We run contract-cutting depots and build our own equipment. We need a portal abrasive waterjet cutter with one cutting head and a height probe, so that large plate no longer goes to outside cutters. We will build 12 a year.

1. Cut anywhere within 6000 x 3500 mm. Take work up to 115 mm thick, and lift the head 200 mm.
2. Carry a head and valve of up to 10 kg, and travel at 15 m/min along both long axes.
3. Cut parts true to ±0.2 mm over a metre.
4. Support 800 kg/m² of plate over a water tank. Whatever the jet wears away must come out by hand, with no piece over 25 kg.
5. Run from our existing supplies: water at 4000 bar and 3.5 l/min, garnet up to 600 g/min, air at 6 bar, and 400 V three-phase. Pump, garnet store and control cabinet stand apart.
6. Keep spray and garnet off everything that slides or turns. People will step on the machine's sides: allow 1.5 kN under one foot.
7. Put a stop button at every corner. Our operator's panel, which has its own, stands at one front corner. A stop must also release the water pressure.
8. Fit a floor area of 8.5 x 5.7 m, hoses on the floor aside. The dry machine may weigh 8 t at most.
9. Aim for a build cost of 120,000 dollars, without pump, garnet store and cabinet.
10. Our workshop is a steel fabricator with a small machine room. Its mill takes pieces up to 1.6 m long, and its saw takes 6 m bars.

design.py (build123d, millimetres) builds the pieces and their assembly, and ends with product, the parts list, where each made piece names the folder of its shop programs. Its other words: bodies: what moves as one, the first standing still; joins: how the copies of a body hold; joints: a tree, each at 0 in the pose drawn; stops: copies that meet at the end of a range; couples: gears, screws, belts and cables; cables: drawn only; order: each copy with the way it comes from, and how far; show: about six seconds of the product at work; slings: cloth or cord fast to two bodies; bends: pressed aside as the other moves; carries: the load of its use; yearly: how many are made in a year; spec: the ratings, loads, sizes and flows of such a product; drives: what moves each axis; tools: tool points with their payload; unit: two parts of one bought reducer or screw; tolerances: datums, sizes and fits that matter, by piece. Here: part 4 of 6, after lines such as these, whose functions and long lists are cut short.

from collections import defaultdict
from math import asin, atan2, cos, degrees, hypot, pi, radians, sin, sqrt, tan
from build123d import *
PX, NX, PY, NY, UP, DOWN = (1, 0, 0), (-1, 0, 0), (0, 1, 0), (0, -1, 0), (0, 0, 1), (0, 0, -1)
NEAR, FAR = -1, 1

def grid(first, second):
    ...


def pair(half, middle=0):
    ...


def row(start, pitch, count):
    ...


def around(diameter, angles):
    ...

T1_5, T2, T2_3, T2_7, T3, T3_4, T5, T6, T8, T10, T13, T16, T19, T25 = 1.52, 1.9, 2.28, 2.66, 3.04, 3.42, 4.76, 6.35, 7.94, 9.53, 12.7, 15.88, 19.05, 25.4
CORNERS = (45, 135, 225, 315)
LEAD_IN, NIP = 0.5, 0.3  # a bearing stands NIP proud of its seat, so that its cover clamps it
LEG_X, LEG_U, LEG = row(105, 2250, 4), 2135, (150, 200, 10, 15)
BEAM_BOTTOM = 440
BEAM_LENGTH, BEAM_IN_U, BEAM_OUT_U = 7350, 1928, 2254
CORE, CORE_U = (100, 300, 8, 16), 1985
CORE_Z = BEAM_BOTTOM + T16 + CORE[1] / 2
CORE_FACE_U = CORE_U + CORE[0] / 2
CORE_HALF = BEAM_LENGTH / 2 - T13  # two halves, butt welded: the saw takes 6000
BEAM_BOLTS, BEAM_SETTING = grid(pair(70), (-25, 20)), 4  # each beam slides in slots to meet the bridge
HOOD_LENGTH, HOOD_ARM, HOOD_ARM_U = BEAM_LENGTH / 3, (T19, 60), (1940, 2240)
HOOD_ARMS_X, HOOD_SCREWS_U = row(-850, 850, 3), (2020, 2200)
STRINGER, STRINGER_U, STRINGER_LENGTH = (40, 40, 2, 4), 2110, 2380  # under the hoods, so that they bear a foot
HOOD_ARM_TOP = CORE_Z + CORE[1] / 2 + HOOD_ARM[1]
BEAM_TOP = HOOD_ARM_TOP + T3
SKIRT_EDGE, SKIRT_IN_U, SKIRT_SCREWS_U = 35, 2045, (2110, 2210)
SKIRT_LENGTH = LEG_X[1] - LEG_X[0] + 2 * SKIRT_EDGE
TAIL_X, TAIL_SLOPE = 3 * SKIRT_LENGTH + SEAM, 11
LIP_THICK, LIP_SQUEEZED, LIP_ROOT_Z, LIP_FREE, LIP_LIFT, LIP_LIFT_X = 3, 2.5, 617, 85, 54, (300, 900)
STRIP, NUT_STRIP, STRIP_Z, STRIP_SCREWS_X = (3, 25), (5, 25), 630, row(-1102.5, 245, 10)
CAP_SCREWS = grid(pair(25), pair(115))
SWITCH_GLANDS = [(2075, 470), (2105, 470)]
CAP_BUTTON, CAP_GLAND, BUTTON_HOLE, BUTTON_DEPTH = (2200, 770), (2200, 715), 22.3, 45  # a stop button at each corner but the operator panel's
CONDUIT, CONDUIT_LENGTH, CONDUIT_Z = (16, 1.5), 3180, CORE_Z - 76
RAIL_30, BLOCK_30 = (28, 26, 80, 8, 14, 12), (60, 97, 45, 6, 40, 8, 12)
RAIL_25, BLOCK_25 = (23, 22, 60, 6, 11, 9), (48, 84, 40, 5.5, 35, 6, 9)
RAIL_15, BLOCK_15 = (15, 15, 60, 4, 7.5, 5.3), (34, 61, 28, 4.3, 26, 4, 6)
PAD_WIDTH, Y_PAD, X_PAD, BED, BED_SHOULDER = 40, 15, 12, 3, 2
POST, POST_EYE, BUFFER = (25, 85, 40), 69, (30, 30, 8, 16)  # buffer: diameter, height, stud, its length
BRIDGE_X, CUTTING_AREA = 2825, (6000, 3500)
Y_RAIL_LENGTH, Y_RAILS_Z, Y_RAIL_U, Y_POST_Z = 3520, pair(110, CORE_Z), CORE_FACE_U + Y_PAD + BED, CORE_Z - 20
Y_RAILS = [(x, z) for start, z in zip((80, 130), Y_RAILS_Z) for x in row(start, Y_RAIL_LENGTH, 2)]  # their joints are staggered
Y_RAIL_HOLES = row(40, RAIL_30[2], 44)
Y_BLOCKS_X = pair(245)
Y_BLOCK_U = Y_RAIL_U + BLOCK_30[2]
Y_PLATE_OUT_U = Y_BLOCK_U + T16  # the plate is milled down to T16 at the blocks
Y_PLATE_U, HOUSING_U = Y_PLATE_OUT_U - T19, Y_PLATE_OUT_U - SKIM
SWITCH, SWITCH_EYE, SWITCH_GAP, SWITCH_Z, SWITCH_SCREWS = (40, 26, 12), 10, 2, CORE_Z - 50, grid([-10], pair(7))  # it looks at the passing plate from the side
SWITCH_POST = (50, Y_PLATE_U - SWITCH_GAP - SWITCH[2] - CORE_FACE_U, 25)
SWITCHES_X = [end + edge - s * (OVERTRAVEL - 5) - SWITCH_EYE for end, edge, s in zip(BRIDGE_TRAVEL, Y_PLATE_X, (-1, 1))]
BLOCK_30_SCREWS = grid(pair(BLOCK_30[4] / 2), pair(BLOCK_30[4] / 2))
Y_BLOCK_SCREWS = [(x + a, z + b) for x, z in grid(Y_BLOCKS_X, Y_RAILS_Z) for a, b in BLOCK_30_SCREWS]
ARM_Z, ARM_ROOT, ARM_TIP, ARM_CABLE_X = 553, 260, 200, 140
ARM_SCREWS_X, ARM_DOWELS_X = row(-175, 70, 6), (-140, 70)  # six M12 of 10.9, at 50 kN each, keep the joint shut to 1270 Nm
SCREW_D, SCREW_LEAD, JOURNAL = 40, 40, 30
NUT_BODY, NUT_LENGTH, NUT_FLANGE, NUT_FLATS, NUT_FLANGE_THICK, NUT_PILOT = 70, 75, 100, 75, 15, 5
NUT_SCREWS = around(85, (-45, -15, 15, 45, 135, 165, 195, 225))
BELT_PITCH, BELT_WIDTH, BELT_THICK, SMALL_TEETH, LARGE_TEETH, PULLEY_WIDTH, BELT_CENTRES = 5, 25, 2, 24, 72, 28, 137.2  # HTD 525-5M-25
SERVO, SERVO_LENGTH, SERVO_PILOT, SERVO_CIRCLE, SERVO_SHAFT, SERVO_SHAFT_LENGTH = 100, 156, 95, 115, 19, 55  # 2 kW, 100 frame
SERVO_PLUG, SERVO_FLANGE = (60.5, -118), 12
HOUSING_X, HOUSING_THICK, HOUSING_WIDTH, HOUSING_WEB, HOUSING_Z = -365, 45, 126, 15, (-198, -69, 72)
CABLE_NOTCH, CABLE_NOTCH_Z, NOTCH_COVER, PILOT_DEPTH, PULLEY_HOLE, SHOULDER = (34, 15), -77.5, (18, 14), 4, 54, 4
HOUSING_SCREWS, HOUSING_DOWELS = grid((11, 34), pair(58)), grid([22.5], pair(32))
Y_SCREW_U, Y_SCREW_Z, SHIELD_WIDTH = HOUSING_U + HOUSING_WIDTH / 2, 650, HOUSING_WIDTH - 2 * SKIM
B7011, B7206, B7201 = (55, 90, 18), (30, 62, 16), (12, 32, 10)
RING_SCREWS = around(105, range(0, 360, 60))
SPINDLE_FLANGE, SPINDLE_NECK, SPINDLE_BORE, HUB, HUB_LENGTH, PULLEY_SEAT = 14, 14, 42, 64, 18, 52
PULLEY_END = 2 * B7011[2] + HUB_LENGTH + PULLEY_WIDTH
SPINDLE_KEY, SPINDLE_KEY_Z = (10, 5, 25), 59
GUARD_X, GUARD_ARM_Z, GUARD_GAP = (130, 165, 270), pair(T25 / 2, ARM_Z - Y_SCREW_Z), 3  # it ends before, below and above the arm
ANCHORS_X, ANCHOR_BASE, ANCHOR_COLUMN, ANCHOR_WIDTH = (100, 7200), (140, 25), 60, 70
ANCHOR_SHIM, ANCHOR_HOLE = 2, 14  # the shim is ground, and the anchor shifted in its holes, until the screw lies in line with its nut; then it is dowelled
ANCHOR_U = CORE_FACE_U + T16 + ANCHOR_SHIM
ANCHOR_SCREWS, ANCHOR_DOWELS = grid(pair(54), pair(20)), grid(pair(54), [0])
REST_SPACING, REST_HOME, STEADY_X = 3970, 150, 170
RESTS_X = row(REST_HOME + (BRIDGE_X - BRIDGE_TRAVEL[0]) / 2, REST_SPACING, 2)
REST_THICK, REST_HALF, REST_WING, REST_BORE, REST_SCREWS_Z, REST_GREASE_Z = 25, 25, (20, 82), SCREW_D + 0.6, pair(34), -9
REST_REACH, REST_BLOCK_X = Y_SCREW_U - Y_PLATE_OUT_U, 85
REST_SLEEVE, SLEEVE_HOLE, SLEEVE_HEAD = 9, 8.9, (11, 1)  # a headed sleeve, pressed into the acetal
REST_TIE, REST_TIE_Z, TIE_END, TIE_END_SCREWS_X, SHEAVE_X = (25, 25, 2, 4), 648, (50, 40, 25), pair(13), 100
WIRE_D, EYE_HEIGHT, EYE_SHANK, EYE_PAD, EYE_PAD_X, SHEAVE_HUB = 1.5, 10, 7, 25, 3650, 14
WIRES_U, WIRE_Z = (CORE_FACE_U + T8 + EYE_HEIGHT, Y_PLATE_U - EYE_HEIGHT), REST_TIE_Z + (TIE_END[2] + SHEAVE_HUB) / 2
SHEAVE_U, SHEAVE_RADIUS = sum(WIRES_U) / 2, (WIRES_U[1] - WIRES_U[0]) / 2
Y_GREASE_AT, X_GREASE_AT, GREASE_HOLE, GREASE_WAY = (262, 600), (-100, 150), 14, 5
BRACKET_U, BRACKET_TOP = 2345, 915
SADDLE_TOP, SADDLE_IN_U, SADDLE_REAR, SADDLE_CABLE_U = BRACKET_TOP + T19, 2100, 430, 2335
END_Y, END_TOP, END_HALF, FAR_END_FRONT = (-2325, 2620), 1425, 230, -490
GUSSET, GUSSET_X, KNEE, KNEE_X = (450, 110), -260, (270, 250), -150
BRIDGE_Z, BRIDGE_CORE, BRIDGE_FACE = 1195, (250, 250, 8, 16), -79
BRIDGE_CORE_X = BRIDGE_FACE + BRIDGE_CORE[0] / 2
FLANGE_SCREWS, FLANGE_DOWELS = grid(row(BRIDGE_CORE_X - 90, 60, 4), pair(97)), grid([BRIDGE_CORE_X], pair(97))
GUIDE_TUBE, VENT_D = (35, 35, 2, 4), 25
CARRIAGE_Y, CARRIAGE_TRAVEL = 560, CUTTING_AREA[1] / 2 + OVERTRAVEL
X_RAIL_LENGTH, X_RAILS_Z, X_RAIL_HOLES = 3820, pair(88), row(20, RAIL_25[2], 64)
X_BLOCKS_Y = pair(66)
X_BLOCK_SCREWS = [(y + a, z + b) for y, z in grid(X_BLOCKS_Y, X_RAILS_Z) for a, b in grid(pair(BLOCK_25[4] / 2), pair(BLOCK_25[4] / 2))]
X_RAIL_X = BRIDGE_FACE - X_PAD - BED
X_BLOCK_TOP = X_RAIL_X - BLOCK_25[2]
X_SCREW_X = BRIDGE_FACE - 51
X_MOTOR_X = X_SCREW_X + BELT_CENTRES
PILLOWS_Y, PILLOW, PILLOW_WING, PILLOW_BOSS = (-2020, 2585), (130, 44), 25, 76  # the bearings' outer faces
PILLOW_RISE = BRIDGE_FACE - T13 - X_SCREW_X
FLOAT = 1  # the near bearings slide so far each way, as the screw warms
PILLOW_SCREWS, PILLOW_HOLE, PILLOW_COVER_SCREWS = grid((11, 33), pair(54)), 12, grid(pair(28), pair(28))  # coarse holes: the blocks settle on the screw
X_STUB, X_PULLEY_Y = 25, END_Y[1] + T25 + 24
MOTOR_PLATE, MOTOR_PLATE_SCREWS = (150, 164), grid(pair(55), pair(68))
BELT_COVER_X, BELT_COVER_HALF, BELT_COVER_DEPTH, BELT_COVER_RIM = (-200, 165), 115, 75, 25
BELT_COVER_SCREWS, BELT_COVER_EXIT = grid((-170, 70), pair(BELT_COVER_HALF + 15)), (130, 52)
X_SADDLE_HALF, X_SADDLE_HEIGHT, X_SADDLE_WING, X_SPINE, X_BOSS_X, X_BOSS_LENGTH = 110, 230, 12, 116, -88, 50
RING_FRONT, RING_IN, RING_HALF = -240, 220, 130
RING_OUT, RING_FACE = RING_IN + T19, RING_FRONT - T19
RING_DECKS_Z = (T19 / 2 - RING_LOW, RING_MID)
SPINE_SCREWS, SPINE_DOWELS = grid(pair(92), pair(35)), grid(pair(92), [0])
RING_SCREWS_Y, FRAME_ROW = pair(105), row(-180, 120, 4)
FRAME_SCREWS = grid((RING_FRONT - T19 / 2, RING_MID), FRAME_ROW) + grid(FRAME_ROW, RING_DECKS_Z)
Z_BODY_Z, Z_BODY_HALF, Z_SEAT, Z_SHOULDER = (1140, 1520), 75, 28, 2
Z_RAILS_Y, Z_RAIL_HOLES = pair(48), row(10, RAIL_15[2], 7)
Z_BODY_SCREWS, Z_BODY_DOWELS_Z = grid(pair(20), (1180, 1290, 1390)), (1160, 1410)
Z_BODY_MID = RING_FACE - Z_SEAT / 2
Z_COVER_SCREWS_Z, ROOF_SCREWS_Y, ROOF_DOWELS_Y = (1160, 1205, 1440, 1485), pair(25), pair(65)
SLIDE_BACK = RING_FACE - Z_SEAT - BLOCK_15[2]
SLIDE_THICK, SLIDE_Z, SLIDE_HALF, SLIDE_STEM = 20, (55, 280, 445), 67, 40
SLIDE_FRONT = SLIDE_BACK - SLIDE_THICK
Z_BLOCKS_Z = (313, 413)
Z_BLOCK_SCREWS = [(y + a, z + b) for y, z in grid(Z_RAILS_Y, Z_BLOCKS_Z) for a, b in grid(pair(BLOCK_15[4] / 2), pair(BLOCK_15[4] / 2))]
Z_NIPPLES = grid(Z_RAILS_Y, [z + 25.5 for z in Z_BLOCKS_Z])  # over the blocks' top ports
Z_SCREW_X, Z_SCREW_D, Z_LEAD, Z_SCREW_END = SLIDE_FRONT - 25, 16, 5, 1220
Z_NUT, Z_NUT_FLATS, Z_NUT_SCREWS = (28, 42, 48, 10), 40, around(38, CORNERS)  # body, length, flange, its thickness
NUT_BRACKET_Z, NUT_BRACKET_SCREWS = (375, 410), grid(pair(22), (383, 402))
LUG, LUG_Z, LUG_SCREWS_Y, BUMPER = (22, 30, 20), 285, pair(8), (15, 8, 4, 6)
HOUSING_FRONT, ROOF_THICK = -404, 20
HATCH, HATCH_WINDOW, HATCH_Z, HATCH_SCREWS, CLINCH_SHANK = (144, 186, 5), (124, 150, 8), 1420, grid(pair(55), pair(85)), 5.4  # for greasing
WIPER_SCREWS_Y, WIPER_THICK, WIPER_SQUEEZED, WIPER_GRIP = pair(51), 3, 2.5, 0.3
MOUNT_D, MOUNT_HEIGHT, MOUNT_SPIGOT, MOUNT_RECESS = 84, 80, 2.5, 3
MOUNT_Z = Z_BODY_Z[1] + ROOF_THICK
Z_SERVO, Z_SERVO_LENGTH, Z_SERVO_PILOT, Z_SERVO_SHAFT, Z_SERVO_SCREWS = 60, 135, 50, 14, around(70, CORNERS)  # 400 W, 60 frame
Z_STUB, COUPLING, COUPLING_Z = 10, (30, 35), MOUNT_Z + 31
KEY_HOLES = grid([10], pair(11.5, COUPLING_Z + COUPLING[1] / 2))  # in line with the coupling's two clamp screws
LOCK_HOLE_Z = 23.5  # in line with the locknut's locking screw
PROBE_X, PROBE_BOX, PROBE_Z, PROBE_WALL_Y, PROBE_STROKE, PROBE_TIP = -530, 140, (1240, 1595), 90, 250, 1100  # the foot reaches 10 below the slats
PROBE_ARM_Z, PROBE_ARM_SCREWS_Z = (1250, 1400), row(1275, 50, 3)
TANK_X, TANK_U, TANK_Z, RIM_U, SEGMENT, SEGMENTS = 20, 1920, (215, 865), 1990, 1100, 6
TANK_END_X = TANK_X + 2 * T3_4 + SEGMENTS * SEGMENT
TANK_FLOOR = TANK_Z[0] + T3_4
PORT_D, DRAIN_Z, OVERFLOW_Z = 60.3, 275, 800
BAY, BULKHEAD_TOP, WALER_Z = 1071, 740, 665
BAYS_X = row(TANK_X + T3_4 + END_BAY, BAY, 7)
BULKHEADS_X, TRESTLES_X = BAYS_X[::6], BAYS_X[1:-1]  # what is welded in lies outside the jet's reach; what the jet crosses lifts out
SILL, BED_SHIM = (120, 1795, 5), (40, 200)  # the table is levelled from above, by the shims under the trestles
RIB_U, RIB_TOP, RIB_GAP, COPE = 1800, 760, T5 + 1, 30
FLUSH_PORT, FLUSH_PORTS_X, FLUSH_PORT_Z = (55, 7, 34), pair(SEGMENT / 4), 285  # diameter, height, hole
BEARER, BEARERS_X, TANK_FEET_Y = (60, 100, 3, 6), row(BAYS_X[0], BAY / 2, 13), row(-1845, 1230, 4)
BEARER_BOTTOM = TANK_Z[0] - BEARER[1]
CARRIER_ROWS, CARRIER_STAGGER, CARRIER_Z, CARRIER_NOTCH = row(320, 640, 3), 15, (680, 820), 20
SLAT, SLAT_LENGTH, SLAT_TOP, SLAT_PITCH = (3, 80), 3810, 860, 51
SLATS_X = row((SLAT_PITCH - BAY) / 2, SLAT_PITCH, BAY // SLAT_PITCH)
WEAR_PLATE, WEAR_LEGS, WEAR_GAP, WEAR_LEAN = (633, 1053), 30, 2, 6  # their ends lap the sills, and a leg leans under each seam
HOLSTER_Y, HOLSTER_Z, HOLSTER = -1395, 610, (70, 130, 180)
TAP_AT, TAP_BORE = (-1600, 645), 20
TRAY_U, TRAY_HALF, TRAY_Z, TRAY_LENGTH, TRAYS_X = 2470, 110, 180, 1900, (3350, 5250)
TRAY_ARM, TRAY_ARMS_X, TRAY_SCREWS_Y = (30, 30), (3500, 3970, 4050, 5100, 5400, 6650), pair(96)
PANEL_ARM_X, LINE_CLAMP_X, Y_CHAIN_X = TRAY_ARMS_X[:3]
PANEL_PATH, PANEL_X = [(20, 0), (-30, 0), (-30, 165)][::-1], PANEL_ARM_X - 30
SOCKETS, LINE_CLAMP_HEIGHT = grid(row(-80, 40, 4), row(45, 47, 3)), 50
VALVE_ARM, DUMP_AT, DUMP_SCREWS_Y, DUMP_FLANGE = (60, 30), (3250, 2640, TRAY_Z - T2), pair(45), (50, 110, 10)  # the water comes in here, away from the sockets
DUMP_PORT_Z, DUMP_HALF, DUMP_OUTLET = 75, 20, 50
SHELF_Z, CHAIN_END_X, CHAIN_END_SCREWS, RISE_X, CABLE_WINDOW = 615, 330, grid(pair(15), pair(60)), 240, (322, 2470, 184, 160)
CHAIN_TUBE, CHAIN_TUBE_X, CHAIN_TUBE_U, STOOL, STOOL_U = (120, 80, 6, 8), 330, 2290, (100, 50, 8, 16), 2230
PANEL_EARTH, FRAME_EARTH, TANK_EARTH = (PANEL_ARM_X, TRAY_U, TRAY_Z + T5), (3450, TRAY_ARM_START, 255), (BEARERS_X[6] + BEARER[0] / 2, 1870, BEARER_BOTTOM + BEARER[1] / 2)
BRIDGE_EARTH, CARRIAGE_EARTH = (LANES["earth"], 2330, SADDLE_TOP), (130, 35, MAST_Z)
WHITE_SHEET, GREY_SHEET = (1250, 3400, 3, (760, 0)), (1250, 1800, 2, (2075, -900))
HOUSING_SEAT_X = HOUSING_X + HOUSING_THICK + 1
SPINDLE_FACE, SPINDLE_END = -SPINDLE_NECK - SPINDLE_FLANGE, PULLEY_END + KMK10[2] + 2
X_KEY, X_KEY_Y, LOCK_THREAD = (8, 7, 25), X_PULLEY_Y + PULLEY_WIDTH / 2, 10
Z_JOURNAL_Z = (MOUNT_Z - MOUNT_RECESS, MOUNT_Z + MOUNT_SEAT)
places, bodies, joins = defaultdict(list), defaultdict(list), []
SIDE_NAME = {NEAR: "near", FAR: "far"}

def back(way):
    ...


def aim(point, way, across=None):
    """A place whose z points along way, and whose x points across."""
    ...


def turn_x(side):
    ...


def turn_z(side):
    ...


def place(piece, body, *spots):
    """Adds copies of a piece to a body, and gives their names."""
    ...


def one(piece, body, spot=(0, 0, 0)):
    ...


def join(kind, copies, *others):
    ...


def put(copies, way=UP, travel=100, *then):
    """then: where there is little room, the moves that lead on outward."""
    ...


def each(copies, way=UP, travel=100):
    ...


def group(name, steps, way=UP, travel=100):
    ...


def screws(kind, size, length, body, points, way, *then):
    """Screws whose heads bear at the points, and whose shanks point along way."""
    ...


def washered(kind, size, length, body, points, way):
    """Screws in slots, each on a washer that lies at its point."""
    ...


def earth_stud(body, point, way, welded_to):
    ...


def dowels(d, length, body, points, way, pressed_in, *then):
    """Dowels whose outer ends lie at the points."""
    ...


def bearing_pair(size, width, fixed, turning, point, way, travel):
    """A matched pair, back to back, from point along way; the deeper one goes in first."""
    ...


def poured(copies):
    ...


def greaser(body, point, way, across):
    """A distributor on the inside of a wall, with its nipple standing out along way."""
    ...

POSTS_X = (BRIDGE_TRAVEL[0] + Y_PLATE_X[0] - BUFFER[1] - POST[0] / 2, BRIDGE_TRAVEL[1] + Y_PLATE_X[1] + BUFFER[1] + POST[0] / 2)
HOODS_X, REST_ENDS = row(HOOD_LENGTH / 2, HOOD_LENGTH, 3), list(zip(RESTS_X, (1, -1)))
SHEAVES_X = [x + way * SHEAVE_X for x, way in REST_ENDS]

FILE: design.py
def side_beam(s):
    out, inward, u, face = (0, s, 0), (0, -s, 0), s * CORE_U, s * CORE_FACE_U
    cores = place("Beam core", "frame", *[(x, u, CORE_Z) for x in pair(CORE_HALF / 2, BEAM_LENGTH / 2)])
    ends = place("Core end", "frame", *[(x, u, CORE_Z) for x in (T13 / 2, BEAM_LENGTH - T13 / 2)])
    join("weld", cores[0], cores[1])

    def welded(piece, spots):
        names = place(piece, "frame", *spots)
        for name, spot in zip(names, spots):
            join("weld", name, cores[spot.position.X >= BEAM_LENGTH / 2])
        return names

    for end, core in zip(ends, cores):
        join("weld", end, core)
    pads = welded("Y rail pad", [aim((x, face, z), out) for x, z in Y_RAILS])
    join("weld", pads[1::2], cores[1])
    seats = welded("Beam pad", [Pos(x, u, BEAM_BOTTOM) * turn_z(s) for x in LEG_X])
    arms = welded("Hood arm", [Pos(x + a, u, HOOD_ARM_TOP) * turn_z(s) for x, a in grid(HOODS_X, HOOD_ARMS_X)])
    fittings = welded("Anchor pad", [Pos(x, face + s * T16 / 2, Y_SCREW_Z) for x in ANCHORS_X])
    fittings += welded("Stop post", [Pos(x, face, Y_POST_Z) * turn_z(s) for x in POSTS_X])
    fittings += welded("Eye pad", [Pos(EYE_PAD_X, face + s * T8 / 2, WIRE_Z)])
    stringers = place("Hood stringer", "frame", *[(x, s * STRINGER_U, HOOD_ARM_TOP - STRINGER[1] / 2) for x in HOODS_X])
    for k, arm in enumerate(arms):
        join("weld", arm, stringers[k // len(HOOD_ARMS_X)])
    if s == NEAR:
        fittings += welded("Switch post", [Pos(x, face, SWITCH_Z) for x in SWITCHES_X])
        fittings += welded("Conduit", [Pos(x, face + s * CONDUIT[0] / 2, CONDUIT_Z) for x in pair(CONDUIT_LENGTH / 2 + 5, BEAM_LENGTH / 2)])
    welding = [put(cores[0]), put(cores[1], PX), put(ends[0], NX), put(ends[1], PX), put(pads[::2], out), put(pads[1::2], out), put(seats, DOWN), put(arms), put(stringers), put(fittings, out)]
    lines = [aim((x, s * Y_RAIL_U, z), out) for x, z in Y_RAILS]
    beds, rails = place("Y rail bed", "frame", *lines), place("Y rail", "frame", *lines)
    for bed, pad in zip(beds, pads):
        join("glue", bed, pad)
    head = s * (Y_RAIL_U + RAIL_30[1] - RAIL_30[5])
    blocks = place("Y block", "bridge", *[aim((x, s * Y_RAIL_U, z), out) for x, z in grid(Y_BLOCKS_X[::-1], Y_RAILS_Z)])
    front, rear = place("Y block", f"{SIDE_NAME[s]} rests", *[aim((x + way * REST_BLOCK_X, s * Y_RAIL_U, Y_RAILS_Z[1]), out) for x, way in REST_ENDS])
    return [*group(f"{SIDE_NAME[s]} beam", welding, UP, 500),
            *washered("Hex bolt", 12, 35, "frame", [(x + a, s * (CORE_U + b), BEAM_BOTTOM - T19) for x in LEG_X for a, b in BEAM_BOLTS], UP),
            poured(beds[::2]), poured(beds[1::2]), put(rails[::2], out, 300), put(rails[1::2], out, 300),
            screws("Cap screw", 8, 30, "frame", [(x + a, head, z) for x, z in Y_RAILS for a in Y_RAIL_HOLES], inward),
            put(blocks[:2], NX, BRIDGE_X + 400), put(blocks[2:], NX, BRIDGE_X), put(front, NX, RESTS_X[0] + 200), put(rear, PX, BEAM_LENGTH - RESTS_X[1] + 200)]


def screw_rest(body, x, s, travel=None):
    """A rest, its sleeves and its screws. With a travel, it is slid on along the screw."""
    out, rest = (0, s, 0), one("Screw rest", body, Pos(x, s * Y_PLATE_OUT_U, Y_SCREW_Z) * turn_z(s))
    sleeves = place("Rest sleeve", body, *[aim((x, s * Y_PLATE_OUT_U, Y_SCREW_Z + z), out) for z in REST_SCREWS_Z])
    join("press", sleeves, rest)
    return [*group(rest.lower(), [put(rest), put(sleeves, out)], *((NX, travel) if travel else (out,))),
            screws("Cap screw", 6, 35, body, [(x, s * (Y_PLATE_OUT_U + REST_WING[0] + SLEEVE_HEAD[1]), Y_SCREW_Z + z) for z in REST_SCREWS_Z], back(out))]


def rest_carrier(s):
    """Two plates on blocks of the upper rail, tied together behind the carriage. Each has a sheave for a wire from the beam to the carriage."""
    body, out, inward, top = f"{SIDE_NAME[s]} rests", (0, s, 0), (0, -s, 0), REST_TIE_Z + TIE_END[2] / 2
    tie = one("Rest tie", body, (sum(RESTS_X) / 2, s * (Y_BLOCK_U - TIE_END[1] + REST_TIE[0] / 2), REST_TIE_Z))
    ends = place("Rest tie end", body, *[Pos(x, s * Y_BLOCK_U, REST_TIE_Z) * turn_z(s) for x in SHEAVES_X])
    join("weld", ends, tie)
    steps = [put(tie), put(ends[0], NX), put(ends[1], PX), put(place("Sheave", body, *[(x, s * SHEAVE_U, top) for x in SHEAVES_X]), UP, 20),
             screws("Cap screw", 6, 25, body, [(x, s * SHEAVE_U, top + SHEAVE_HUB) for x in SHEAVES_X], DOWN),
             put(place("Rest plate", body, *[Pos(x, s * (Y_BLOCK_U + T16 / 2), 0) * turn_z(way) for x, way in REST_ENDS]), out),
             screws("Cap screw", 6, 30, body, [(x + a, s * Y_PLATE_OUT_U, REST_TIE_Z) for x, a in grid(SHEAVES_X, TIE_END_SCREWS_X)], inward), *screw_rest(body, RESTS_X[1], s)]
    return [put(one("Eye screw", "frame", aim((EYE_PAD_X, s * (CORE_FACE_U + T8), WIRE_Z), out, UP)), out, 20), *group(body, steps, out, 300),
            screws("Cap screw", 8, 25, body, [(x + way * REST_BLOCK_X + a, s * Y_PLATE_OUT_U, Y_RAILS_Z[1] + z) for x, way in REST_ENDS for a, z in BLOCK_30_SCREWS], inward)]


def servo_with_pulley(fixed, turning, spot, pulley_at):
    """The motor and its rotor, and the steps that fit its nuts and its pulley. The case's flats keep the nuts from turning."""
    motor = [one("Servo motor", fixed, spot), one("Servo rotor", turning, spot)]
    nuts = place("Motor nut", fixed, *[spot * aim((x, y, -SERVO_FLANGE), DOWN, (-y, x, 0)) for x, y in around(SERVO_CIRCLE, CORNERS)])
    pulley = one("Motor pulley", turning, spot * Pos(0, 0, pulley_at))
    plane = Plane(spot)
    grub = one("Set screw M4x6", turning, spot * aim((-SERVO_SHAFT / 2 - 6, 0, pulley_at + PULLEY_WIDTH / 2), NX))
    return motor, [put(nuts, tuple(-plane.z_dir), SERVO_LENGTH), put(pulley, tuple(plane.z_dir), 60), put(grub, tuple(-plane.x_dir), 15)]


def belt(spot):
    return {"put": place("Belt", "bridge", spot), "in_place": "wound"}  # an endless belt, slipped on while the motor is slack


def y_drive(s):
    name, out, inward, u = SIDE_NAME[s], (0, s, 0), (0, -s, 0), s * Y_SCREW_U
    nut, motor_z, front, face = f"{name} nut", Y_SCREW_Z - BELT_CENTRES, HOUSING_X - NIP, HOUSING_X + HOUSING_THICK

    def on_axis(z):
        return aim((front + z, u, Y_SCREW_Z), PX)

    plate = one("Y carriage plate" if s == NEAR else "Far carriage plate", "bridge", (0, s * (Y_PLATE_U + T19 / 2), 0))
    arm = one("Carriage arm", "bridge", Pos(0, s * Y_PLATE_OUT_U, ARM_Z) * turn_x(s))
    shields = [one("Belt hood", "bridge", (HOUSING_X, u, Y_SCREW_Z)), one("Belt baffle", "bridge", (HOUSING_X + GUARD_X[1] - T3 / 2, u, Y_SCREW_Z)),
               one("Notch cover", "bridge", (HOUSING_SEAT_X + T3 / 2, s * (Y_PLATE_OUT_U + NOTCH_COVER[0] / 2), Y_SCREW_Z + CABLE_NOTCH_Z))]
    join("weld", [arm, *shields], plate)
    housing = one("Nut housing", "bridge", (HOUSING_X, u, Y_SCREW_Z))
    motor, fitting = servo_with_pulley("bridge", f"{name} motor", aim((face - HOUSING_WEB, u, motor_z), PX), front + PULLEY_END - PULLEY_WIDTH - face + HOUSING_WEB)
    unit = [put(housing), *bearing_pair(7011, B7011[2], "bridge", nut, (front, u, Y_SCREW_Z), PX, 60), put(one("Bearing ring", "bridge", on_axis(-T6) * Rot(0, 0, 90)), NX, 30),
            screws("Cap screw", 5, 16, "bridge", [(front - T6, u + y, Y_SCREW_Z + z) for y, z in RING_SCREWS], PX),
            put(one("Nut spindle", nut, on_axis(0)), NX, 130),
            put(one("Spindle key", nut, on_axis(SPINDLE_KEY_Z) * Pos((PULLEY_SEAT - SPINDLE_KEY[1]) / 2, 0, 0)), UP, 8),
            put(one("Nut pulley", nut, on_axis(PULLEY_END - PULLEY_WIDTH)), PX, 70), put(one("Locknut KMK10", nut, on_axis(PULLEY_END)), PX, 20),
            put(motor, NX, 120), *washered("Cap screw", 8, 40, "bridge", [(face, u + y, motor_z + z) for y, z in around(SERVO_CIRCLE, CORNERS)], NX), *fitting,
            belt(on_axis(PULLEY_END - PULLEY_WIDTH / 2))]
    carriage = [put(plate), put(arm, out), put(shields, out, 150), *group(f"{name} nut unit", unit, out, 300),
                screws("Cap screw", 8, 35, "bridge", [(HOUSING_X + x, s * Y_PLATE_U, Y_SCREW_Z + z) for x, z in HOUSING_SCREWS], out),
                dowels(6, 24, "bridge", [(HOUSING_X + x, s * (HOUSING_U - 14), Y_SCREW_Z + z) for x, z in HOUSING_DOWELS], out, housing),
                *screw_rest("bridge", STEADY_X, s), put(one("Eye screw", "bridge", aim((0, s * Y_PLATE_U, WIRE_Z), inward, UP)), inward, 20),
                *greaser("bridge", (Y_GREASE_AT[0], s * Y_PLATE_U, Y_GREASE_AT[1]), out, PX)]
    screw = one("Y screw", "frame", aim((sum(ANCHORS_X) / 2, u, Y_SCREW_Z), PX, out))
    steps = [*rest_carrier(s), *group(f"{name} carriage", carriage, out, 500),
             screws("Cap screw", 8, 25, "bridge", [(x, s * Y_PLATE_OUT_U, z) for x, z in Y_BLOCK_SCREWS], inward),
             put(one("Belt guard", "bridge", (HOUSING_X, u + s * (HOUSING_WIDTH + T2) / 2, Y_SCREW_Z)), out, 30),
             screws("Button screw", 8, 12, "bridge", [(HOUSING_X + x, u + s * (HOUSING_WIDTH / 2 + T2), Y_SCREW_Z + z) for x, z in HOUSING_SCREWS[1:3]], inward),
             put([screw, one("Y ball nut", nut, on_axis(SPINDLE_FACE))], NX, BEAM_LENGTH),
             screws("Cap screw", 8, 25, nut, [(front + SPINDLE_FACE - NUT_FLANGE_THICK, u + y, Y_SCREW_Z + z) for z, y in NUT_SCREWS], PX),
             *screw_rest(f"{name} rests", RESTS_X[0], s, RESTS_X[0] + 100),
             put(place("Anchor key", "frame", *[aim((x, u + s * (JOURNAL / 2 - 4), Y_SCREW_Z), PX, out) for x in ANCHORS_X]), out, 20)]
    for k, (x, end) in enumerate(zip(ANCHORS_X, (NX, PX))):
        steps += [put(one("Screw anchor", "frame", Pos(x, s * ANCHOR_U, Y_SCREW_Z) * turn_x(s)), end, 120),
                  put(one("Anchor shim", "frame", (x, s * (ANCHOR_U - ANCHOR_SHIM / 2), Y_SCREW_Z)), end, 200),
                  *[screws("Cap screw", 12, 40, "frame", [(x + a, s * (ANCHOR_U + ANCHOR_BASE[1]), Y_SCREW_Z + z) for a, z in ANCHOR_SCREWS if z * way > 0], inward, (0, s * 300, way * 200)) for way in (-1, 1)],
                  dowels(8, 32, "frame", [(x + a, s * (ANCHOR_U + 16), Y_SCREW_Z + z) for a, z in ANCHOR_DOWELS], inward, f"Anchor pad-{2 * (s == FAR) + k + 1}", (0, s * 200, 250)),
                  put(one("Locknut KMK6", "frame", aim((x + end[0] * ANCHOR_COLUMN / 2, u, Y_SCREW_Z), end)), end, 20)]
    for x, toward in zip(POSTS_X, (PX, NX)):
        spot = (x + toward[0] * POST[0] / 2, s * (CORE_FACE_U + POST_EYE), Y_POST_Z)
        steps.append(put(one("Buffer", "frame", aim(spot, toward)), toward, 30))
    if s == NEAR:
        seat_y = -CORE_FACE_U - SWITCH_POST[1]
        steps += [put(place("Overtravel switch", "frame", *[aim((x, seat_y, SWITCH_Z), out) for x in SWITCHES_X]), out, 200),
                  screws("Cap screw", 3, 12, "frame", [(x + a, seat_y + 4 - SWITCH[2], SWITCH_Z + z) for x in SWITCHES_X for a, z in SWITCH_SCREWS], inward)]
    return steps


def cap_fittings(x, s, way, glands=(CAP_GLAND,), button=CAP_BUTTON):
    """The glands and the stop button of a beam's cap, whose outer face lies at x and looks along way."""
    inside, inward = x - way[0] * T3, back(way)
    steps = [put(place("Gland", "frame", *[aim((x, s * u, z), way) for u, z in glands]), way, 15), put(place("Gland nut", "frame", *[aim((inside, s * u, z), inward) for u, z in glands]), inward, 15)]
    if button:
        u, z = button
        steps += [put(one("Stop button", "frame", aim((x, s * u, z), way)), way, 60), put(one("Stop button nut", "frame", aim((inside, s * u, z), inward)), inward, 60)]
    return steps


def cladding(s):
    name, out, inward, covers_x = SIDE_NAME[s], (0, s, 0), (0, -s, 0), row(SKIRT_LENGTH / 2, SKIRT_LENGTH, 3)
    tray = one(f"{name.title()} tail tray", "frame", Pos(TAIL_X, 0, BEAM_BOTTOM) * Rot(0, -TAIL_SLOPE, 0))
    tail = one("Tail cap", "frame", Pos(BEAM_LENGTH + T3 / 2, 0, 0) * turn_z(s))
    join("weld", tray, tail)
    hoods = []
    for k, x in enumerate(HOODS_X, 1):
        hood, inside = one("Hood", "frame", Pos(x, 0, 0) * turn_z(s)), place("Nut strip", "frame", (x, s * (BEAM_OUT_U - T3 - NUT_STRIP[0] / 2), STRIP_Z))
        if k < len(HOODS_X):
            inside += place("Seam strap", "frame", Pos(x + HOOD_LENGTH / 2, 0, 0) * turn_z(s))
        join("weld", inside, hood)
        hoods += group(f"{name} hood {k}", [put(hood), put(inside, DOWN, 200)], UP, 300)
    cap = one("Gland cap" if s == NEAR else "Front cap", "frame", Pos(-T3 / 2, 0, 0) * turn_z(s))
    fittings = cap_fittings(-T3, s, NX, SWITCH_GLANDS, None) if s == NEAR else cap_fittings(-T3, s, NX)
    cover_screws = [(x + a, s * u, BEAM_BOTTOM + T2) for x in covers_x for a, u in grid(pair(SKIRT_LENGTH / 2 - SKIRT_EDGE), SKIRT_SCREWS_U)]
    return [put(place("Lower cover", "frame", *[Pos(x, 0, BEAM_BOTTOM) * turn_z(s) for x in covers_x]), out, 400),
            screws("Button screw", 6, 12, "frame", cover_screws, DOWN, (-120, 0, 0), (0, 0, 100), (0, s * 500, 0)),
            *hoods,
            screws("Button screw", 6, 12, "frame", [(x + a, s * u, BEAM_TOP) for x in HOODS_X for a, u in grid(HOOD_ARMS_X, HOOD_SCREWS_U)], DOWN),
            put(one(f"{name.title()} lip", "frame"), out, 200),
            put(place("Lip strip", "frame", *[(x, s * (BEAM_OUT_U + LIP_SQUEEZED + STRIP[0] / 2), STRIP_Z) for x in HOODS_X]), out, 150),
            screws("Button screw", 5, 16, "frame", [(x + a, s * (BEAM_OUT_U + LIP_SQUEEZED + STRIP[0]), STRIP_Z) for x, a in grid(HOODS_X, STRIP_SCREWS_X)], inward),
            *group(f"{name} tail", [put(tail), put(tray, NX), *cap_fittings(BEAM_LENGTH + T3, s, PX)], PX, 450), *group(f"{name} front cap", [put(cap), *fittings], NX, 150),
            *[screws("Button screw", 8, 12, "frame", [(x, s * (CORE_U + y), CORE_Z + z) for y, z in CAP_SCREWS], way) for x, way in ((-T3, PX), (BEAM_LENGTH + T3, NX))]]


def tank():
    segments_x = row(TANK_X + T3_4 + SEGMENT / 2, SEGMENT, SEGMENTS)
    segments = {s: place("Tank segment", "frame", *[Pos(x, 0, 0) * turn_z(s) for x in segments_x]) for s in (NEAR, FAR)}

    def segment_at(x, s):
        return segments[s][int((x - TANK_X - T3_4) // SEGMENT)]

    fronts = [one(piece, "frame", (TANK_X, y, 0)) for piece, y in zip(("Tap wall", "Front wall"), pair(TANK_U / 2))]
    rears = place("Rear wall", "frame", *[Pos(TANK_END_X, y, 0) * Rot(0, 0, 180) for y in pair(TANK_U / 2)])
    for k in range(SEGMENTS):
        join("weld", segments[NEAR][k], segments[FAR][k])
    bulkheads, walers, ribs, ports = {}, {}, [], {NEAR: [], FAR: []}
    for s, front, rear in zip((NEAR, FAR), fronts, rears):
        for a, b in zip([front] + segments[s], segments[s] + [rear]):
            join("weld", a, b)
        bulkheads[s] = place("Bulkhead", "frame", *[Pos(x, 0, 0) * turn_z(s) for x in BULKHEADS_X])
        for bulkhead, x in zip(bulkheads[s], BULKHEADS_X):
            join("weld", bulkhead, segment_at(x, s))
        walers[s] = place("Waler", "frame", *[(x, s * (TANK_U - T3_4) / 2, WALER_Z) for x in (TANK_X + T3_4, BULKHEADS_X[-1] + T5 / 2)])
        for waler, wall, k in zip(walers[s], (front, rear), (0, -1)):
            join("weld", waler, wall, bulkheads[s][k], segments[s][k])
        for x, a in grid(TRESTLES_X, pair((RIB_GAP + T3_4) / 2)):
            ribs += place("Wall rib", "frame", Pos(x + a, 0, 0) * turn_z(s))
            join("weld", ribs[-1], segment_at(x + a, s))
        for x, a in grid(segments_x, FLUSH_PORTS_X):
            ports[s] += place("Flush port", "frame", aim((x + a, s * TANK_U, FLUSH_PORT_Z), (0, s, 0)))
            join("weld", ports[s][-1], segment_at(x, s))
    for a, b in [fronts, rears, *zip(bulkheads[NEAR], bulkheads[FAR]), *zip(walers[NEAR], walers[FAR])]:
        join("weld", a, b)
    bearers, pads = place("Tank bearer", "frame", *[(x, 0, BEARER_BOTTOM + BEARER[1] / 2) for x in BEARERS_X]), []
    for bearer, x in zip(bearers, BEARERS_X):
        join("weld", bearer, segment_at(x, NEAR), segment_at(x, FAR))
        pads += place("Foot pad", "frame", *[(x, y, BEARER_BOTTOM) for y in TANK_FEET_Y])
        join("weld", pads[-len(TANK_FEET_Y):], bearer)
    stubs = place("Port stub", "frame", *[aim((TANK_END_X, y, OVERFLOW_Z), PX) for y in pair(TANK_U / 2)])
    drains = place("Drain valve", "frame", *[aim((TANK_END_X, y, DRAIN_Z), PX) for y in pair(TANK_U / 2)])
    for stub, drain, rear in zip(stubs, drains, rears):
        join("weld", [stub, drain], rear)
    holster, tap = one("Holster", "frame", (TANK_X, HOLSTER_Y, HOLSTER_Z)), one("Level tap", "frame", aim((TANK_X, *TAP_AT), NX))
    join("weld", [holster, tap], fronts[0])
    welding = [*each(segments[NEAR], PX), *each(segments[FAR], UP, 700), *each(fronts, NX), *each(rears, PX), put(bulkheads[NEAR], UP, 700), put(bulkheads[FAR], UP, 700),
               put(walers[NEAR], UP, 300), put(walers[FAR], UP, 300), put(ribs, UP, 700), put(ports[NEAR], NY, 20), put(ports[FAR], PY, 20), put(bearers, DOWN), put(pads, DOWN), put(stubs + drains, PX), put([holster, tap], NX),
               earth_stud("frame", TANK_EARTH, PX, bearers[6]),
               put(place("Tank foot", "frame", *[(x, y, 0) for x, y in grid(BEARERS_X, TANK_FEET_Y)]), DOWN, 40)]  # set to the floor's survey before the tank is lowered
    sills, shims, trestles = [], [], {NEAR: [], FAR: []}
    for x, s in grid(TRESTLES_X, (NEAR, FAR)):
        sills += place("Wear sill", "frame", Pos(x, 0, TANK_FLOOR) * turn_z(s))
        under = place("Bed shim", "frame", *[(x, s * u, TANK_FLOOR + SILL[2]) for u in CARRIER_ROWS])
        trestles[s] += place("Trestle", "frame", Pos(x, 0, 0) * turn_z(s))
        join("rests", sills[-1], *sorted({segment_at(edge, s) for edge in pair(BED_SHIM[0] / 2, x)}))
        join("rests", under, sills[-1])
        join("rests", trestles[s][-1], *under)
        shims += under
    wear, carriers, slats = [], [], []
    pitch = WEAR_PLATE[0] + WEAR_GAP
    for k, x in enumerate(x + BAY / 2 for x in BAYS_X[:-1]):
        for y in row(-2.5 * pitch - WEAR_LEAN, pitch, 6):
            wear += place("Wear plate", "frame", Pos(x, y, TANK_FLOOR) * Rot(0, 0, 90))
            join("rests", wear[-1], segment_at(x, FAR if y > 0 else NEAR))
        bay = []
        for s in (NEAR, FAR):
            half = place("Slat carrier", "frame", *[Pos(x, s * (u + CARRIER_STAGGER * (-1) ** k), 0) * turn_z(s * (-1) ** n) for n, u in enumerate(CARRIER_ROWS)])
            join("rests", half, *[bulkheads[s][0], *trestles[s], bulkheads[s][1]][k:k + 2])
            bay += half
        slats += place("Slat", "frame", *[(x + a, 0, SLAT_TOP) for a in SLATS_X])
        join("rests", slats[-len(SLATS_X):], *bay)
        carriers += bay
    gun = one("Wash gun", "frame", (TANK_X - HOLSTER[0] / 2 - 12, HOLSTER_Y, HOLSTER_Z + HOLSTER[2]))
    join("rests", gun, holster)
    sheets = []
    for piece, sheet in (("White sheet", WHITE_SHEET), ("Grey sheet", GREY_SHEET)):
        sheets += place(piece, "frame", (*sheet[3], SLAT_TOP))
        under = [slat for slat, spot in zip(slats, places["Slat"]) if abs(spot.position.X - sheet[3][0]) < sheet[0] / 2]
        join("rests", sheets[-1], under[0], under[len(under) // 2], under[-1])
    return [*group("tank", welding, UP, 900), put(sills, UP, 700), put(shims, UP, 700), put(wear, UP, 700), put(trestles[NEAR] + trestles[FAR], UP, 700),
            put(carriers, UP, 200), put(slats, UP, 100), put(gun, UP, 300), put(sheets, UP, 20)]


def chain_tray():
    trays = [one(piece, "frame", (x, TRAY_U, TRAY_Z)) for piece, x in zip(("Front tray", "Rear tray"), TRAYS_X)]
    chain = [one("Y chain", "frame", (Y_CHAIN_X, TRAY_U, TRAY_Z)), one("Y chain end", "bridge", (CHAIN_END_X, TRAY_U, SHELF_Z))]
    sockets = [one(piece, "frame", aim((PANEL_X, TRAY_U + y, TRAY_Z + z), NX)) for piece, (y, z) in zip(PANEL.values(), SOCKETS)]
    plate, nuts = one("Connector plate", "frame", (PANEL_ARM_X, TRAY_U, TRAY_Z)), place("Panel nut", "frame", *[aim((PANEL_X + T5, TRAY_U + y, TRAY_Z + z), PX) for y, z in SOCKETS])
    x, y, z = DUMP_AT
    return [put(trays, UP, 100), screws("Button screw", 6, 12, "frame", [(a, TRAY_U + b, TRAY_Z) for a, b in grid(TRAY_ARMS_X[3:], TRAY_SCREWS_Y)], DOWN),
            *group("connector plate", [put(plate), earth_stud("frame", PANEL_EARTH, UP, plate), put(sockets, NX, 50), put(nuts, PX, 60)], UP, 150),
            screws("Button screw", 6, 16, "frame", [(PANEL_ARM_X, TRAY_U + b, TRAY_Z + T5) for b in TRAY_SCREWS_Y], DOWN),
            put(one("Line clamp", "frame", (LINE_CLAMP_X, TRAY_U, TRAY_Z)), UP, 100),
            screws("Cap screw", 6, 60, "frame", [(LINE_CLAMP_X, TRAY_U + b, TRAY_Z + LINE_CLAMP_HEIGHT) for b in TRAY_SCREWS_Y], DOWN),
            put(one("Dump valve", "frame", DUMP_AT), UP, 100), screws("Cap screw", 8, 25, "frame", [(x, y + b, z + DUMP_FLANGE[2]) for b in DUMP_SCREWS_Y], DOWN),
            put(one("Water coupling", "frame", aim((x - DUMP_HALF, y, z + DUMP_PORT_Z), NX)), NX, 20),
            put(chain, UP, 500), screws("Button screw", 6, 16, "frame", [(Y_CHAIN_X, TRAY_U + b, TRAY_Z + 4) for b in TRAY_SCREWS_Y], DOWN)]


PANEL = {"control": "Control socket", "front stop": "Switch socket", "front switch": "Switch socket", "near motor": "Motor socket", "far motor": "Motor socket", "rear switch": "Switch socket",
         "x motor": "Motor socket", "z motor": "Motor socket", "far stop": "Switch socket", "garnet": "Garnet coupling", "air": "Air coupling", "near stop": "Switch socket"}
X_POST_Y, X_POST_Z = CARRIAGE_TRAVEL + X_SADDLE_HALF + BUFFER[1] + POST[0] / 2, BRIDGE_Z + X_RAILS_Z[1] + 3

def bridge_beam():
    middle = sum(END_Y) / 2
    core = one("Bridge core", "bridge", (BRIDGE_CORE_X, middle, BRIDGE_Z))
    flanges = place("Bridge flange", "bridge", *[Pos(0, end - s * T19 / 2, BRIDGE_Z) * turn_x(s) for end, s in zip(END_Y, (NEAR, FAR))])
    lines = [aim((BRIDGE_FACE, -X_RAIL_LENGTH / 2, BRIDGE_Z + z), NX, PY) for z in X_RAILS_Z]
    faces = (PILLOWS_Y[0] - FLOAT, PILLOWS_Y[1] - NIP)
    ends = [Pos(0, y, BRIDGE_Z) * turn_x(-s) for y, s in zip(faces, (NEAR, FAR))]
    pads = place("X rail pad", "bridge", *lines)
    front = pads + place("Pillow pad", "bridge", *[end * Pos(BRIDGE_FACE - T13 / 2, 0, 0) for end in ends])
    front += place("Stop post", "bridge", *[Pos(BRIDGE_FACE, y, X_POST_Z) * Rot(0, 0, 90) for y in pair(X_POST_Y)])
    guide = one("Bellows guide", "bridge", (BRIDGE_CORE_X, middle, BRIDGE_Z + BRIDGE_CORE[1] / 2 + GUIDE_TUBE[1] / 2))
    join("weld", flanges + front + [guide], core)
    beds, rails = (place(piece, "bridge", *[line * Pos(0, 0, X_PAD + BED) for line in lines]) for piece in ("X rail bed", "X rail"))
    for bed, pad in zip(beds, pads):
        join("glue", bed, pad)
    blocks = place("X block", "carriage", *[aim((X_RAIL_X, y, BRIDGE_Z + z), NX, PY) for y, z in grid(X_BLOCKS_Y, X_RAILS_Z)])
    head, flange = X_RAIL_X - RAIL_25[1] + RAIL_25[5], X_SADDLE_HALF + NUT_FLANGE_THICK
    heads = [(head, y - X_RAIL_LENGTH / 2, BRIDGE_Z + z) for z, y in grid(X_RAILS_Z, X_RAIL_HOLES)]
    covered = [p for p in heads if abs(p[1] - CARRIAGE_Y) < X_SADDLE_HALF + 10]
    steps = [put(core), put(flanges[0], NY), put(flanges[1], PY), put(front, NX), put(guide), poured(beds), put(rails + blocks, NX),
             screws("Cap screw", 6, 25, "bridge", [p for p in heads if p not in covered], PX),
             {**screws("Cap screw", 6, 25, "bridge", covered, PX), "aside": {name: (0, 300, 0) for name in blocks}},
             put(one("X saddle", "carriage", (0, 0, BRIDGE_Z)), NX),
             screws("Cap screw", 6, 20, "carriage", [(X_BLOCK_TOP - X_SADDLE_WING, y, BRIDGE_Z + z) for y, z in X_BLOCK_SCREWS], PX),
             put([one("X screw", "x screw", aim((X_SCREW_X, 0, BRIDGE_Z), PY, UP)), one("X ball nut", "carriage", aim((X_SCREW_X, flange, BRIDGE_Z), PY, UP))], PY, 4700),
             screws("Cap screw", 8, 30, "carriage", [(X_SCREW_X + x, flange, BRIDGE_Z + z) for z, x in NUT_SCREWS], NY)]
    for y, s, end, face in zip(PILLOWS_Y, (NEAR, FAR), ends, faces):
        out, inward, axis, cover = (0, s, 0), (0, -s, 0), (X_SCREW_X, y, BRIDGE_Z), face if s == NEAR else y
        steps += [put(one("Floating block" if s == NEAR else "Pillow block", "bridge", end * Pos(X_SCREW_X, 0, 0)), out, 400),
                  screws("Cap screw", 10, 35, "bridge", [(X_SCREW_X + PILLOW_RISE - PILLOW_WING, face - s * a, BRIDGE_Z + z) for a, z in PILLOW_SCREWS], PX),
                  *bearing_pair(7206, B7206[2], "bridge", "x screw", axis, inward, 400), put(one("Locknut KMK6", "x screw", aim(axis, out)), out, 400),
                  put(one("Pillow cover", "bridge", aim((X_SCREW_X, cover, BRIDGE_Z), out)), out, 400),
                  screws("Cap screw", 5, 16, "bridge", [(X_SCREW_X + x, cover + s * T6, BRIDGE_Z + z) for x, z in PILLOW_COVER_SCREWS], inward),
                  put(one("Buffer", "bridge", aim((BRIDGE_FACE - POST_EYE, s * (X_POST_Y - POST[0] / 2), X_POST_Z), inward)), inward, 30)]
    return steps


def carriage_ring():
    centre = (0, 0, BRIDGE_Z)
    front, rear = one("Ring front", "carriage", centre), one("Ring rear", "carriage", centre)
    decks = [BRIDGE_Z + z for z in RING_DECKS_Z]
    bottom, top = (one(piece, "carriage", (0, 0, z)) for piece, z in zip(("Ring bottom", "Ring top"), decks))
    bracket = one("Probe bracket", "carriage", (0, PROBE_WALL_Y + T19 / 2, 0))
    corners = grid(RING_SCREWS_Y, decks)
    steps = [*group("carriage front", [put(front), put(bracket, NX), screws("Cap screw", 8, 35, "carriage", [(RING_FRONT, PROBE_WALL_Y + T19 / 2, z) for z in PROBE_ARM_SCREWS_Z], NX),
                                       *greaser("carriage", (RING_FRONT, X_GREASE_AT[0], BRIDGE_Z + X_GREASE_AT[1]), NX, PY)], NX),
             screws("Cap screw", 10, 35, "carriage", [(RING_FACE, y, BRIDGE_Z + z) for y, z in SPINE_SCREWS], PX),
             dowels(6, 24, "carriage", [(RING_FRONT - 13, y, BRIDGE_Z + z) for y, z in SPINE_DOWELS], PX, "X saddle-1"),
             put(top), put(bottom, DOWN), screws("Cap screw", 8, 35, "carriage", [(RING_FACE, y, z) for y, z in corners], PX),
             put(rear, PX), screws("Cap screw", 8, 35, "carriage", [(RING_OUT, y, z) for y, z in corners], NX)]
    for s, end in zip((NEAR, FAR), END_Y):
        frame = one("Bellows frame", "carriage", (0, s * (RING_HALF + T3 / 2), BRIDGE_Z))
        bellows = one(f"{SIDE_NAME[s].title()} bellows", "bridge", aim((0, end, BRIDGE_Z), (0, -s, 0)))
        join("glue", bellows, frame, f"{SIDE_NAME[s].title()} end plate-1")  # hook-and-loop tape, glued on; with its zip open, the bellows come off sideways
        steps += [put(frame, (0, s, 0), 3100), screws("Button screw", 5, 12, "carriage", [(x, s * (RING_HALF + T3), BRIDGE_Z + z) for x, z in FRAME_SCREWS], (0, -s, 0)),
                  put(bellows, (0, s, 0), 3100)]
    return steps


def bridge_end(s):
    name, out, inward, end = SIDE_NAME[s].title(), (0, s, 0), (0, -s, 0), END_Y[s > 0]
    bracket, saddle = one(f"{name} bracket", "bridge", (0, s * (BRACKET_U + T19 / 2), 0)), one(f"{name} saddle", "bridge", (0, 0, BRACKET_TOP + T19 / 2))
    plate, stool = one(f"{name} end plate", "bridge", (0, end + s * T25 / 2, BRIDGE_Z)), one("Stool", "bridge", (CHAIN_TUBE_X, s * STOOL_U, SADDLE_TOP + STOOL[1] / 2))
    join("weld", [bracket, plate, stool], saddle)
    welding = [put(saddle), put(bracket, DOWN), put([plate, stool])]
    if s == FAR:
        gusset, knee = one("Gusset", "bridge", (GUSSET_X, end, SADDLE_TOP)), one("Knee", "bridge", (KNEE_X, BRACKET_U + T19, BRACKET_TOP))
        join("weld", gusset, saddle, plate)
        shelf = one("Chain shelf", "bridge", (0, 0, SHELF_Z))
        join("weld", knee, saddle, bracket)
        join("weld", shelf, bracket)
        welding += [put(gusset, NY), put([knee, shelf], PY), earth_stud("bridge", BRIDGE_EARTH, UP, saddle)]
    return [*group(f"{SIDE_NAME[s]} bridge end", welding, out, 700),
            screws("Cap screw", 12, 40, "bridge", [(x, end + s * T25, BRIDGE_Z + z) for x, z in FLANGE_SCREWS], inward),
            dowels(10, 40, "bridge", [(x, end + s * 24, BRIDGE_Z + z) for x, z in FLANGE_DOWELS], inward, f"Bridge flange-{1 + (s == FAR)}")]


def bridge():
    steps = group("bridge", bridge_beam() + carriage_ring() + bridge_end(NEAR) + bridge_end(FAR), UP, 600)
    for s in (NEAR, FAR):
        steps += [screws("Cap screw", 12, 45, "bridge", [(x, s * (BRACKET_U + T19), ARM_Z) for x in ARM_SCREWS_X], (0, -s, 0)),
                  dowels(8, 32, "bridge", [(x, s * (BRACKET_U + 17), ARM_Z) for x in ARM_DOWELS_X], (0, -s, 0), f"Carriage arm-{1 + (s == FAR)}")]
    return steps


def x_drive():
    face = END_Y[1] + T25
    motor, fitting = servo_with_pulley("bridge", "x motor", aim((X_MOTOR_X, face, BRIDGE_Z), PY), X_PULLEY_Y - face)
    unit = [put(one("Motor plate", "bridge", (X_MOTOR_X, face + T10 / 2, BRIDGE_Z))), put(motor, NY),
            screws("Cap screw", 8, 35, "bridge", [(X_MOTOR_X + x, face + T10, BRIDGE_Z + z) for x, z in around(SERVO_CIRCLE, CORNERS)], NY), *fitting]
    cover, ends = one("Belt cover", "bridge", (0, face, BRIDGE_Z)), place("Belt cover end", "bridge", *[(x + way * T1_5 / 2, face, BRIDGE_Z) for x, way in zip(BELT_COVER_X, (-1, 1))])
    join("weld", ends, cover)
    exit_at, floor = (BELT_COVER_EXIT[0], face + BELT_COVER_EXIT[1]), BRIDGE_Z - BELT_COVER_HALF
    return [put(one("X key", "x screw", aim((X_SCREW_X, X_KEY_Y, BRIDGE_Z + X_STUB / 2 - 4), PY, UP)), UP, 15),
            put(one("Screw pulley", "x screw", aim((X_SCREW_X, X_PULLEY_Y, BRIDGE_Z), PY, UP)), PY, 60),
            put(one("Set screw M6x12", "x screw", aim((X_SCREW_X, X_PULLEY_Y - HUB_LENGTH / 2, BRIDGE_Z - X_STUB / 2 - 12), DOWN)), DOWN, 20),
            *group("x motor", unit, PY, 250), *washered("Cap screw", 8, 30, "bridge", [(X_MOTOR_X + x, face + T10, BRIDGE_Z + z) for x, z in MOTOR_PLATE_SCREWS], NY),
            belt(aim((X_SCREW_X, X_PULLEY_Y + PULLEY_WIDTH / 2, BRIDGE_Z), PY, NX)),
            *group("belt cover", [put(cover), put(ends[0], NX), put(ends[1], PX), put(one("Motor gland", "bridge", aim((*exit_at, floor - T1_5), DOWN)), DOWN, 15),
                                  put(one("Motor gland nut", "bridge", (*exit_at, floor)), UP, 15)], PY, 120),
            screws("Button screw", 6, 12, "bridge", [(x, face + T1_5, BRIDGE_Z + z) for x, z in BELT_COVER_SCREWS], NY)]


def z_unit():
    (bottom, top), seat_x, stem = Z_BODY_Z, RING_FACE - Z_SEAT, SLIDE_BACK - SLIDE_THICK / 2
    rails = place("Z rail", "carriage", *[aim((seat_x, y, bottom), NX) for y in Z_RAILS_Y])
    blocks = place("Z block", "slide", *[aim((seat_x, y, z), NX) for z, y in grid(Z_BLOCKS_Z, Z_RAILS_Y)])
    slide = [put(one("Z slide", "slide", (SLIDE_BACK, 0, 0))), put(one("Z nut bracket", "slide", (Z_SCREW_X, 0, NUT_BRACKET_Z[1])), NX),
             screws("Cap screw", 5, 30, "slide", [(SLIDE_BACK, y, z) for y, z in NUT_BRACKET_SCREWS], NX), put(one("Stop lug", "slide", (SLIDE_BACK, 0, LUG_Z)), PX),
             screws("Cap screw", 5, 30, "slide", [(SLIDE_FRONT, y, LUG_Z + LUG[2] / 2) for y in LUG_SCREWS_Y], PX),
             put(place("Grease nipple", "slide", *[aim((SLIDE_FRONT, y, z), NX) for y, z in Z_NIPPLES]), NX, 10)]
    mount = [put(one("Z motor mount", "carriage", (Z_SCREW_X, 0, MOUNT_Z))), *bearing_pair(7201, B7201[2], "carriage", "z screw", (Z_SCREW_X, 0, Z_JOURNAL_Z[0]), UP, 40)]
    roof = one("Z roof", "carriage", (0, 0, top))
    mount += [put(roof, DOWN), screws("Cap screw", 5, 30, "carriage", [(Z_SCREW_X + x, y, top) for x, y in Z_SERVO_SCREWS], UP),
              put(one("Bumper", "carriage", aim((stem, 0, top), DOWN)), DOWN, 15)]
    coupling, motor_at = one("Coupling", "z screw", (Z_SCREW_X, 0, COUPLING_Z)), aim((Z_SCREW_X, 0, MOUNT_Z + MOUNT_HEIGHT), DOWN)
    join("clamp", coupling, "Z screw-1", "Z servo rotor-1")
    floor = [put(one("Z floor", "carriage", (0, 0, bottom))), put(one("Bumper", "carriage", (SLIDE_BACK + 13, 0, bottom)), UP, 15),
             put(one("Z wiper", "carriage", (stem, 0, bottom - T6)), DOWN), put(one("Wiper plate", "carriage", (stem, 0, bottom - T6 - WIPER_SQUEEZED)), DOWN),
             screws("Button screw", 4, 10, "carriage", [(stem, y, bottom - T6 - WIPER_SQUEEZED - T1_5) for y in WIPER_SCREWS_Y], UP)]
    cover, nuts = one("Z cover", "carriage", (0, 0, bottom)), place("Clinch nut", "carriage", *[aim((HOUSING_FRONT + T2, y, HATCH_Z + z), PX) for y, z in HATCH_SCREWS])
    join("press", nuts, cover)
    covering = [put(cover), put(nuts, PX, 10), put(one("Z hatch", "carriage", (HOUSING_FRONT, 0, HATCH_Z)), NX, 20),
                screws("Button screw", 4, 10, "carriage", [(HOUSING_FRONT - T2, y, HATCH_Z + z) for y, z in HATCH_SCREWS], PX)]
    return [put(one("Z body", "carriage", (RING_FACE, 0, bottom)), NX, 400),
            screws("Cap screw", 8, 35, "carriage", [(seat_x - Z_SHOULDER + 9, y, z) for y, z in Z_BODY_SCREWS], PX),
            dowels(6, 40, "carriage", [(seat_x, 0, z) for z in Z_BODY_DOWELS_Z], PX, "Ring front-1"), put(rails, NX, 400),
            screws("Cap screw", 4, 20, "carriage", [(seat_x - RAIL_15[1] + RAIL_15[5], y, bottom + z) for y, z in grid(Z_RAILS_Y, Z_RAIL_HOLES)], PX),
            put(blocks[:2], UP, 300), put(blocks[2:], UP, 200), *group("slide", slide, NX, 400),
            screws("Cap screw", 4, 25, "slide", [(SLIDE_FRONT, y, z) for y, z in Z_BLOCK_SCREWS], PX),
            put([one("Z screw", "z screw", (Z_SCREW_X, 0, 0)), one("Z ball nut", "slide", (Z_SCREW_X, 0, NUT_BRACKET_Z[1]))], UP, 400),
            screws("Cap screw", 5, 20, "slide", [(Z_SCREW_X + x, y, NUT_BRACKET_Z[1] + Z_NUT[3]) for x, y in Z_NUT_SCREWS], DOWN),
            put(one("Grease nipple", "slide", aim((Z_SCREW_X - Z_NUT_FLATS / 2, 0, NUT_BRACKET_Z[1] + Z_NUT[3] / 2), NX)), NX, 10),
            *group("z bearing unit", mount, UP, 120), screws("Cap screw", 8, 35, "carriage", [(Z_BODY_MID, y, MOUNT_Z) for y in ROOF_SCREWS_Y], DOWN),
            dowels(6, 24, "carriage", [(Z_BODY_MID, y, top + 13) for y in ROOF_DOWELS_Y], DOWN, "Z body-1"),
            put(one("Locknut KMK1", "z screw", (Z_SCREW_X, 0, Z_JOURNAL_Z[1])), UP, 80), put(coupling, UP, 70),
            put([one("Z servo motor", "carriage", motor_at), one("Z servo rotor", "z screw", motor_at)], UP, 50),
            screws("Cap screw", 5, 16, "carriage", [(Z_SCREW_X + x, y, MOUNT_Z + MOUNT_HEIGHT + 7) for x, y in Z_SERVO_SCREWS], DOWN),
            put(place("Set screw M8x10", "carriage", *[aim((Z_SCREW_X + MOUNT_D / 2 - 3, y, z), PX) for y, z in KEY_HOLES]), PX, 20),
            put(one("Set screw M6x12", "carriage", aim((Z_SCREW_X + MOUNT_D / 2 - 1, 0, MOUNT_Z + LOCK_HOLE_Z), PX)), PX, 20),
            *group("z floor", floor, DOWN, 120), screws("Cap screw", 8, 20, "carriage", [(Z_BODY_MID, y, bottom - T6) for y in ROOF_SCREWS_Y], UP),
            *group("z cover", covering, NX, 400),
            *[screws("Button screw", 4, 10, "carriage", [(Z_BODY_MID, s * (Z_BODY_HALF + T2), z) for z in heights], (0, -s, 0), (-500, 0, rise))
              for s in (NEAR, FAR) for heights, rise in ((Z_COVER_SCREWS_Z[:2], -50), (Z_COVER_SCREWS_Z[2:], 600))]]
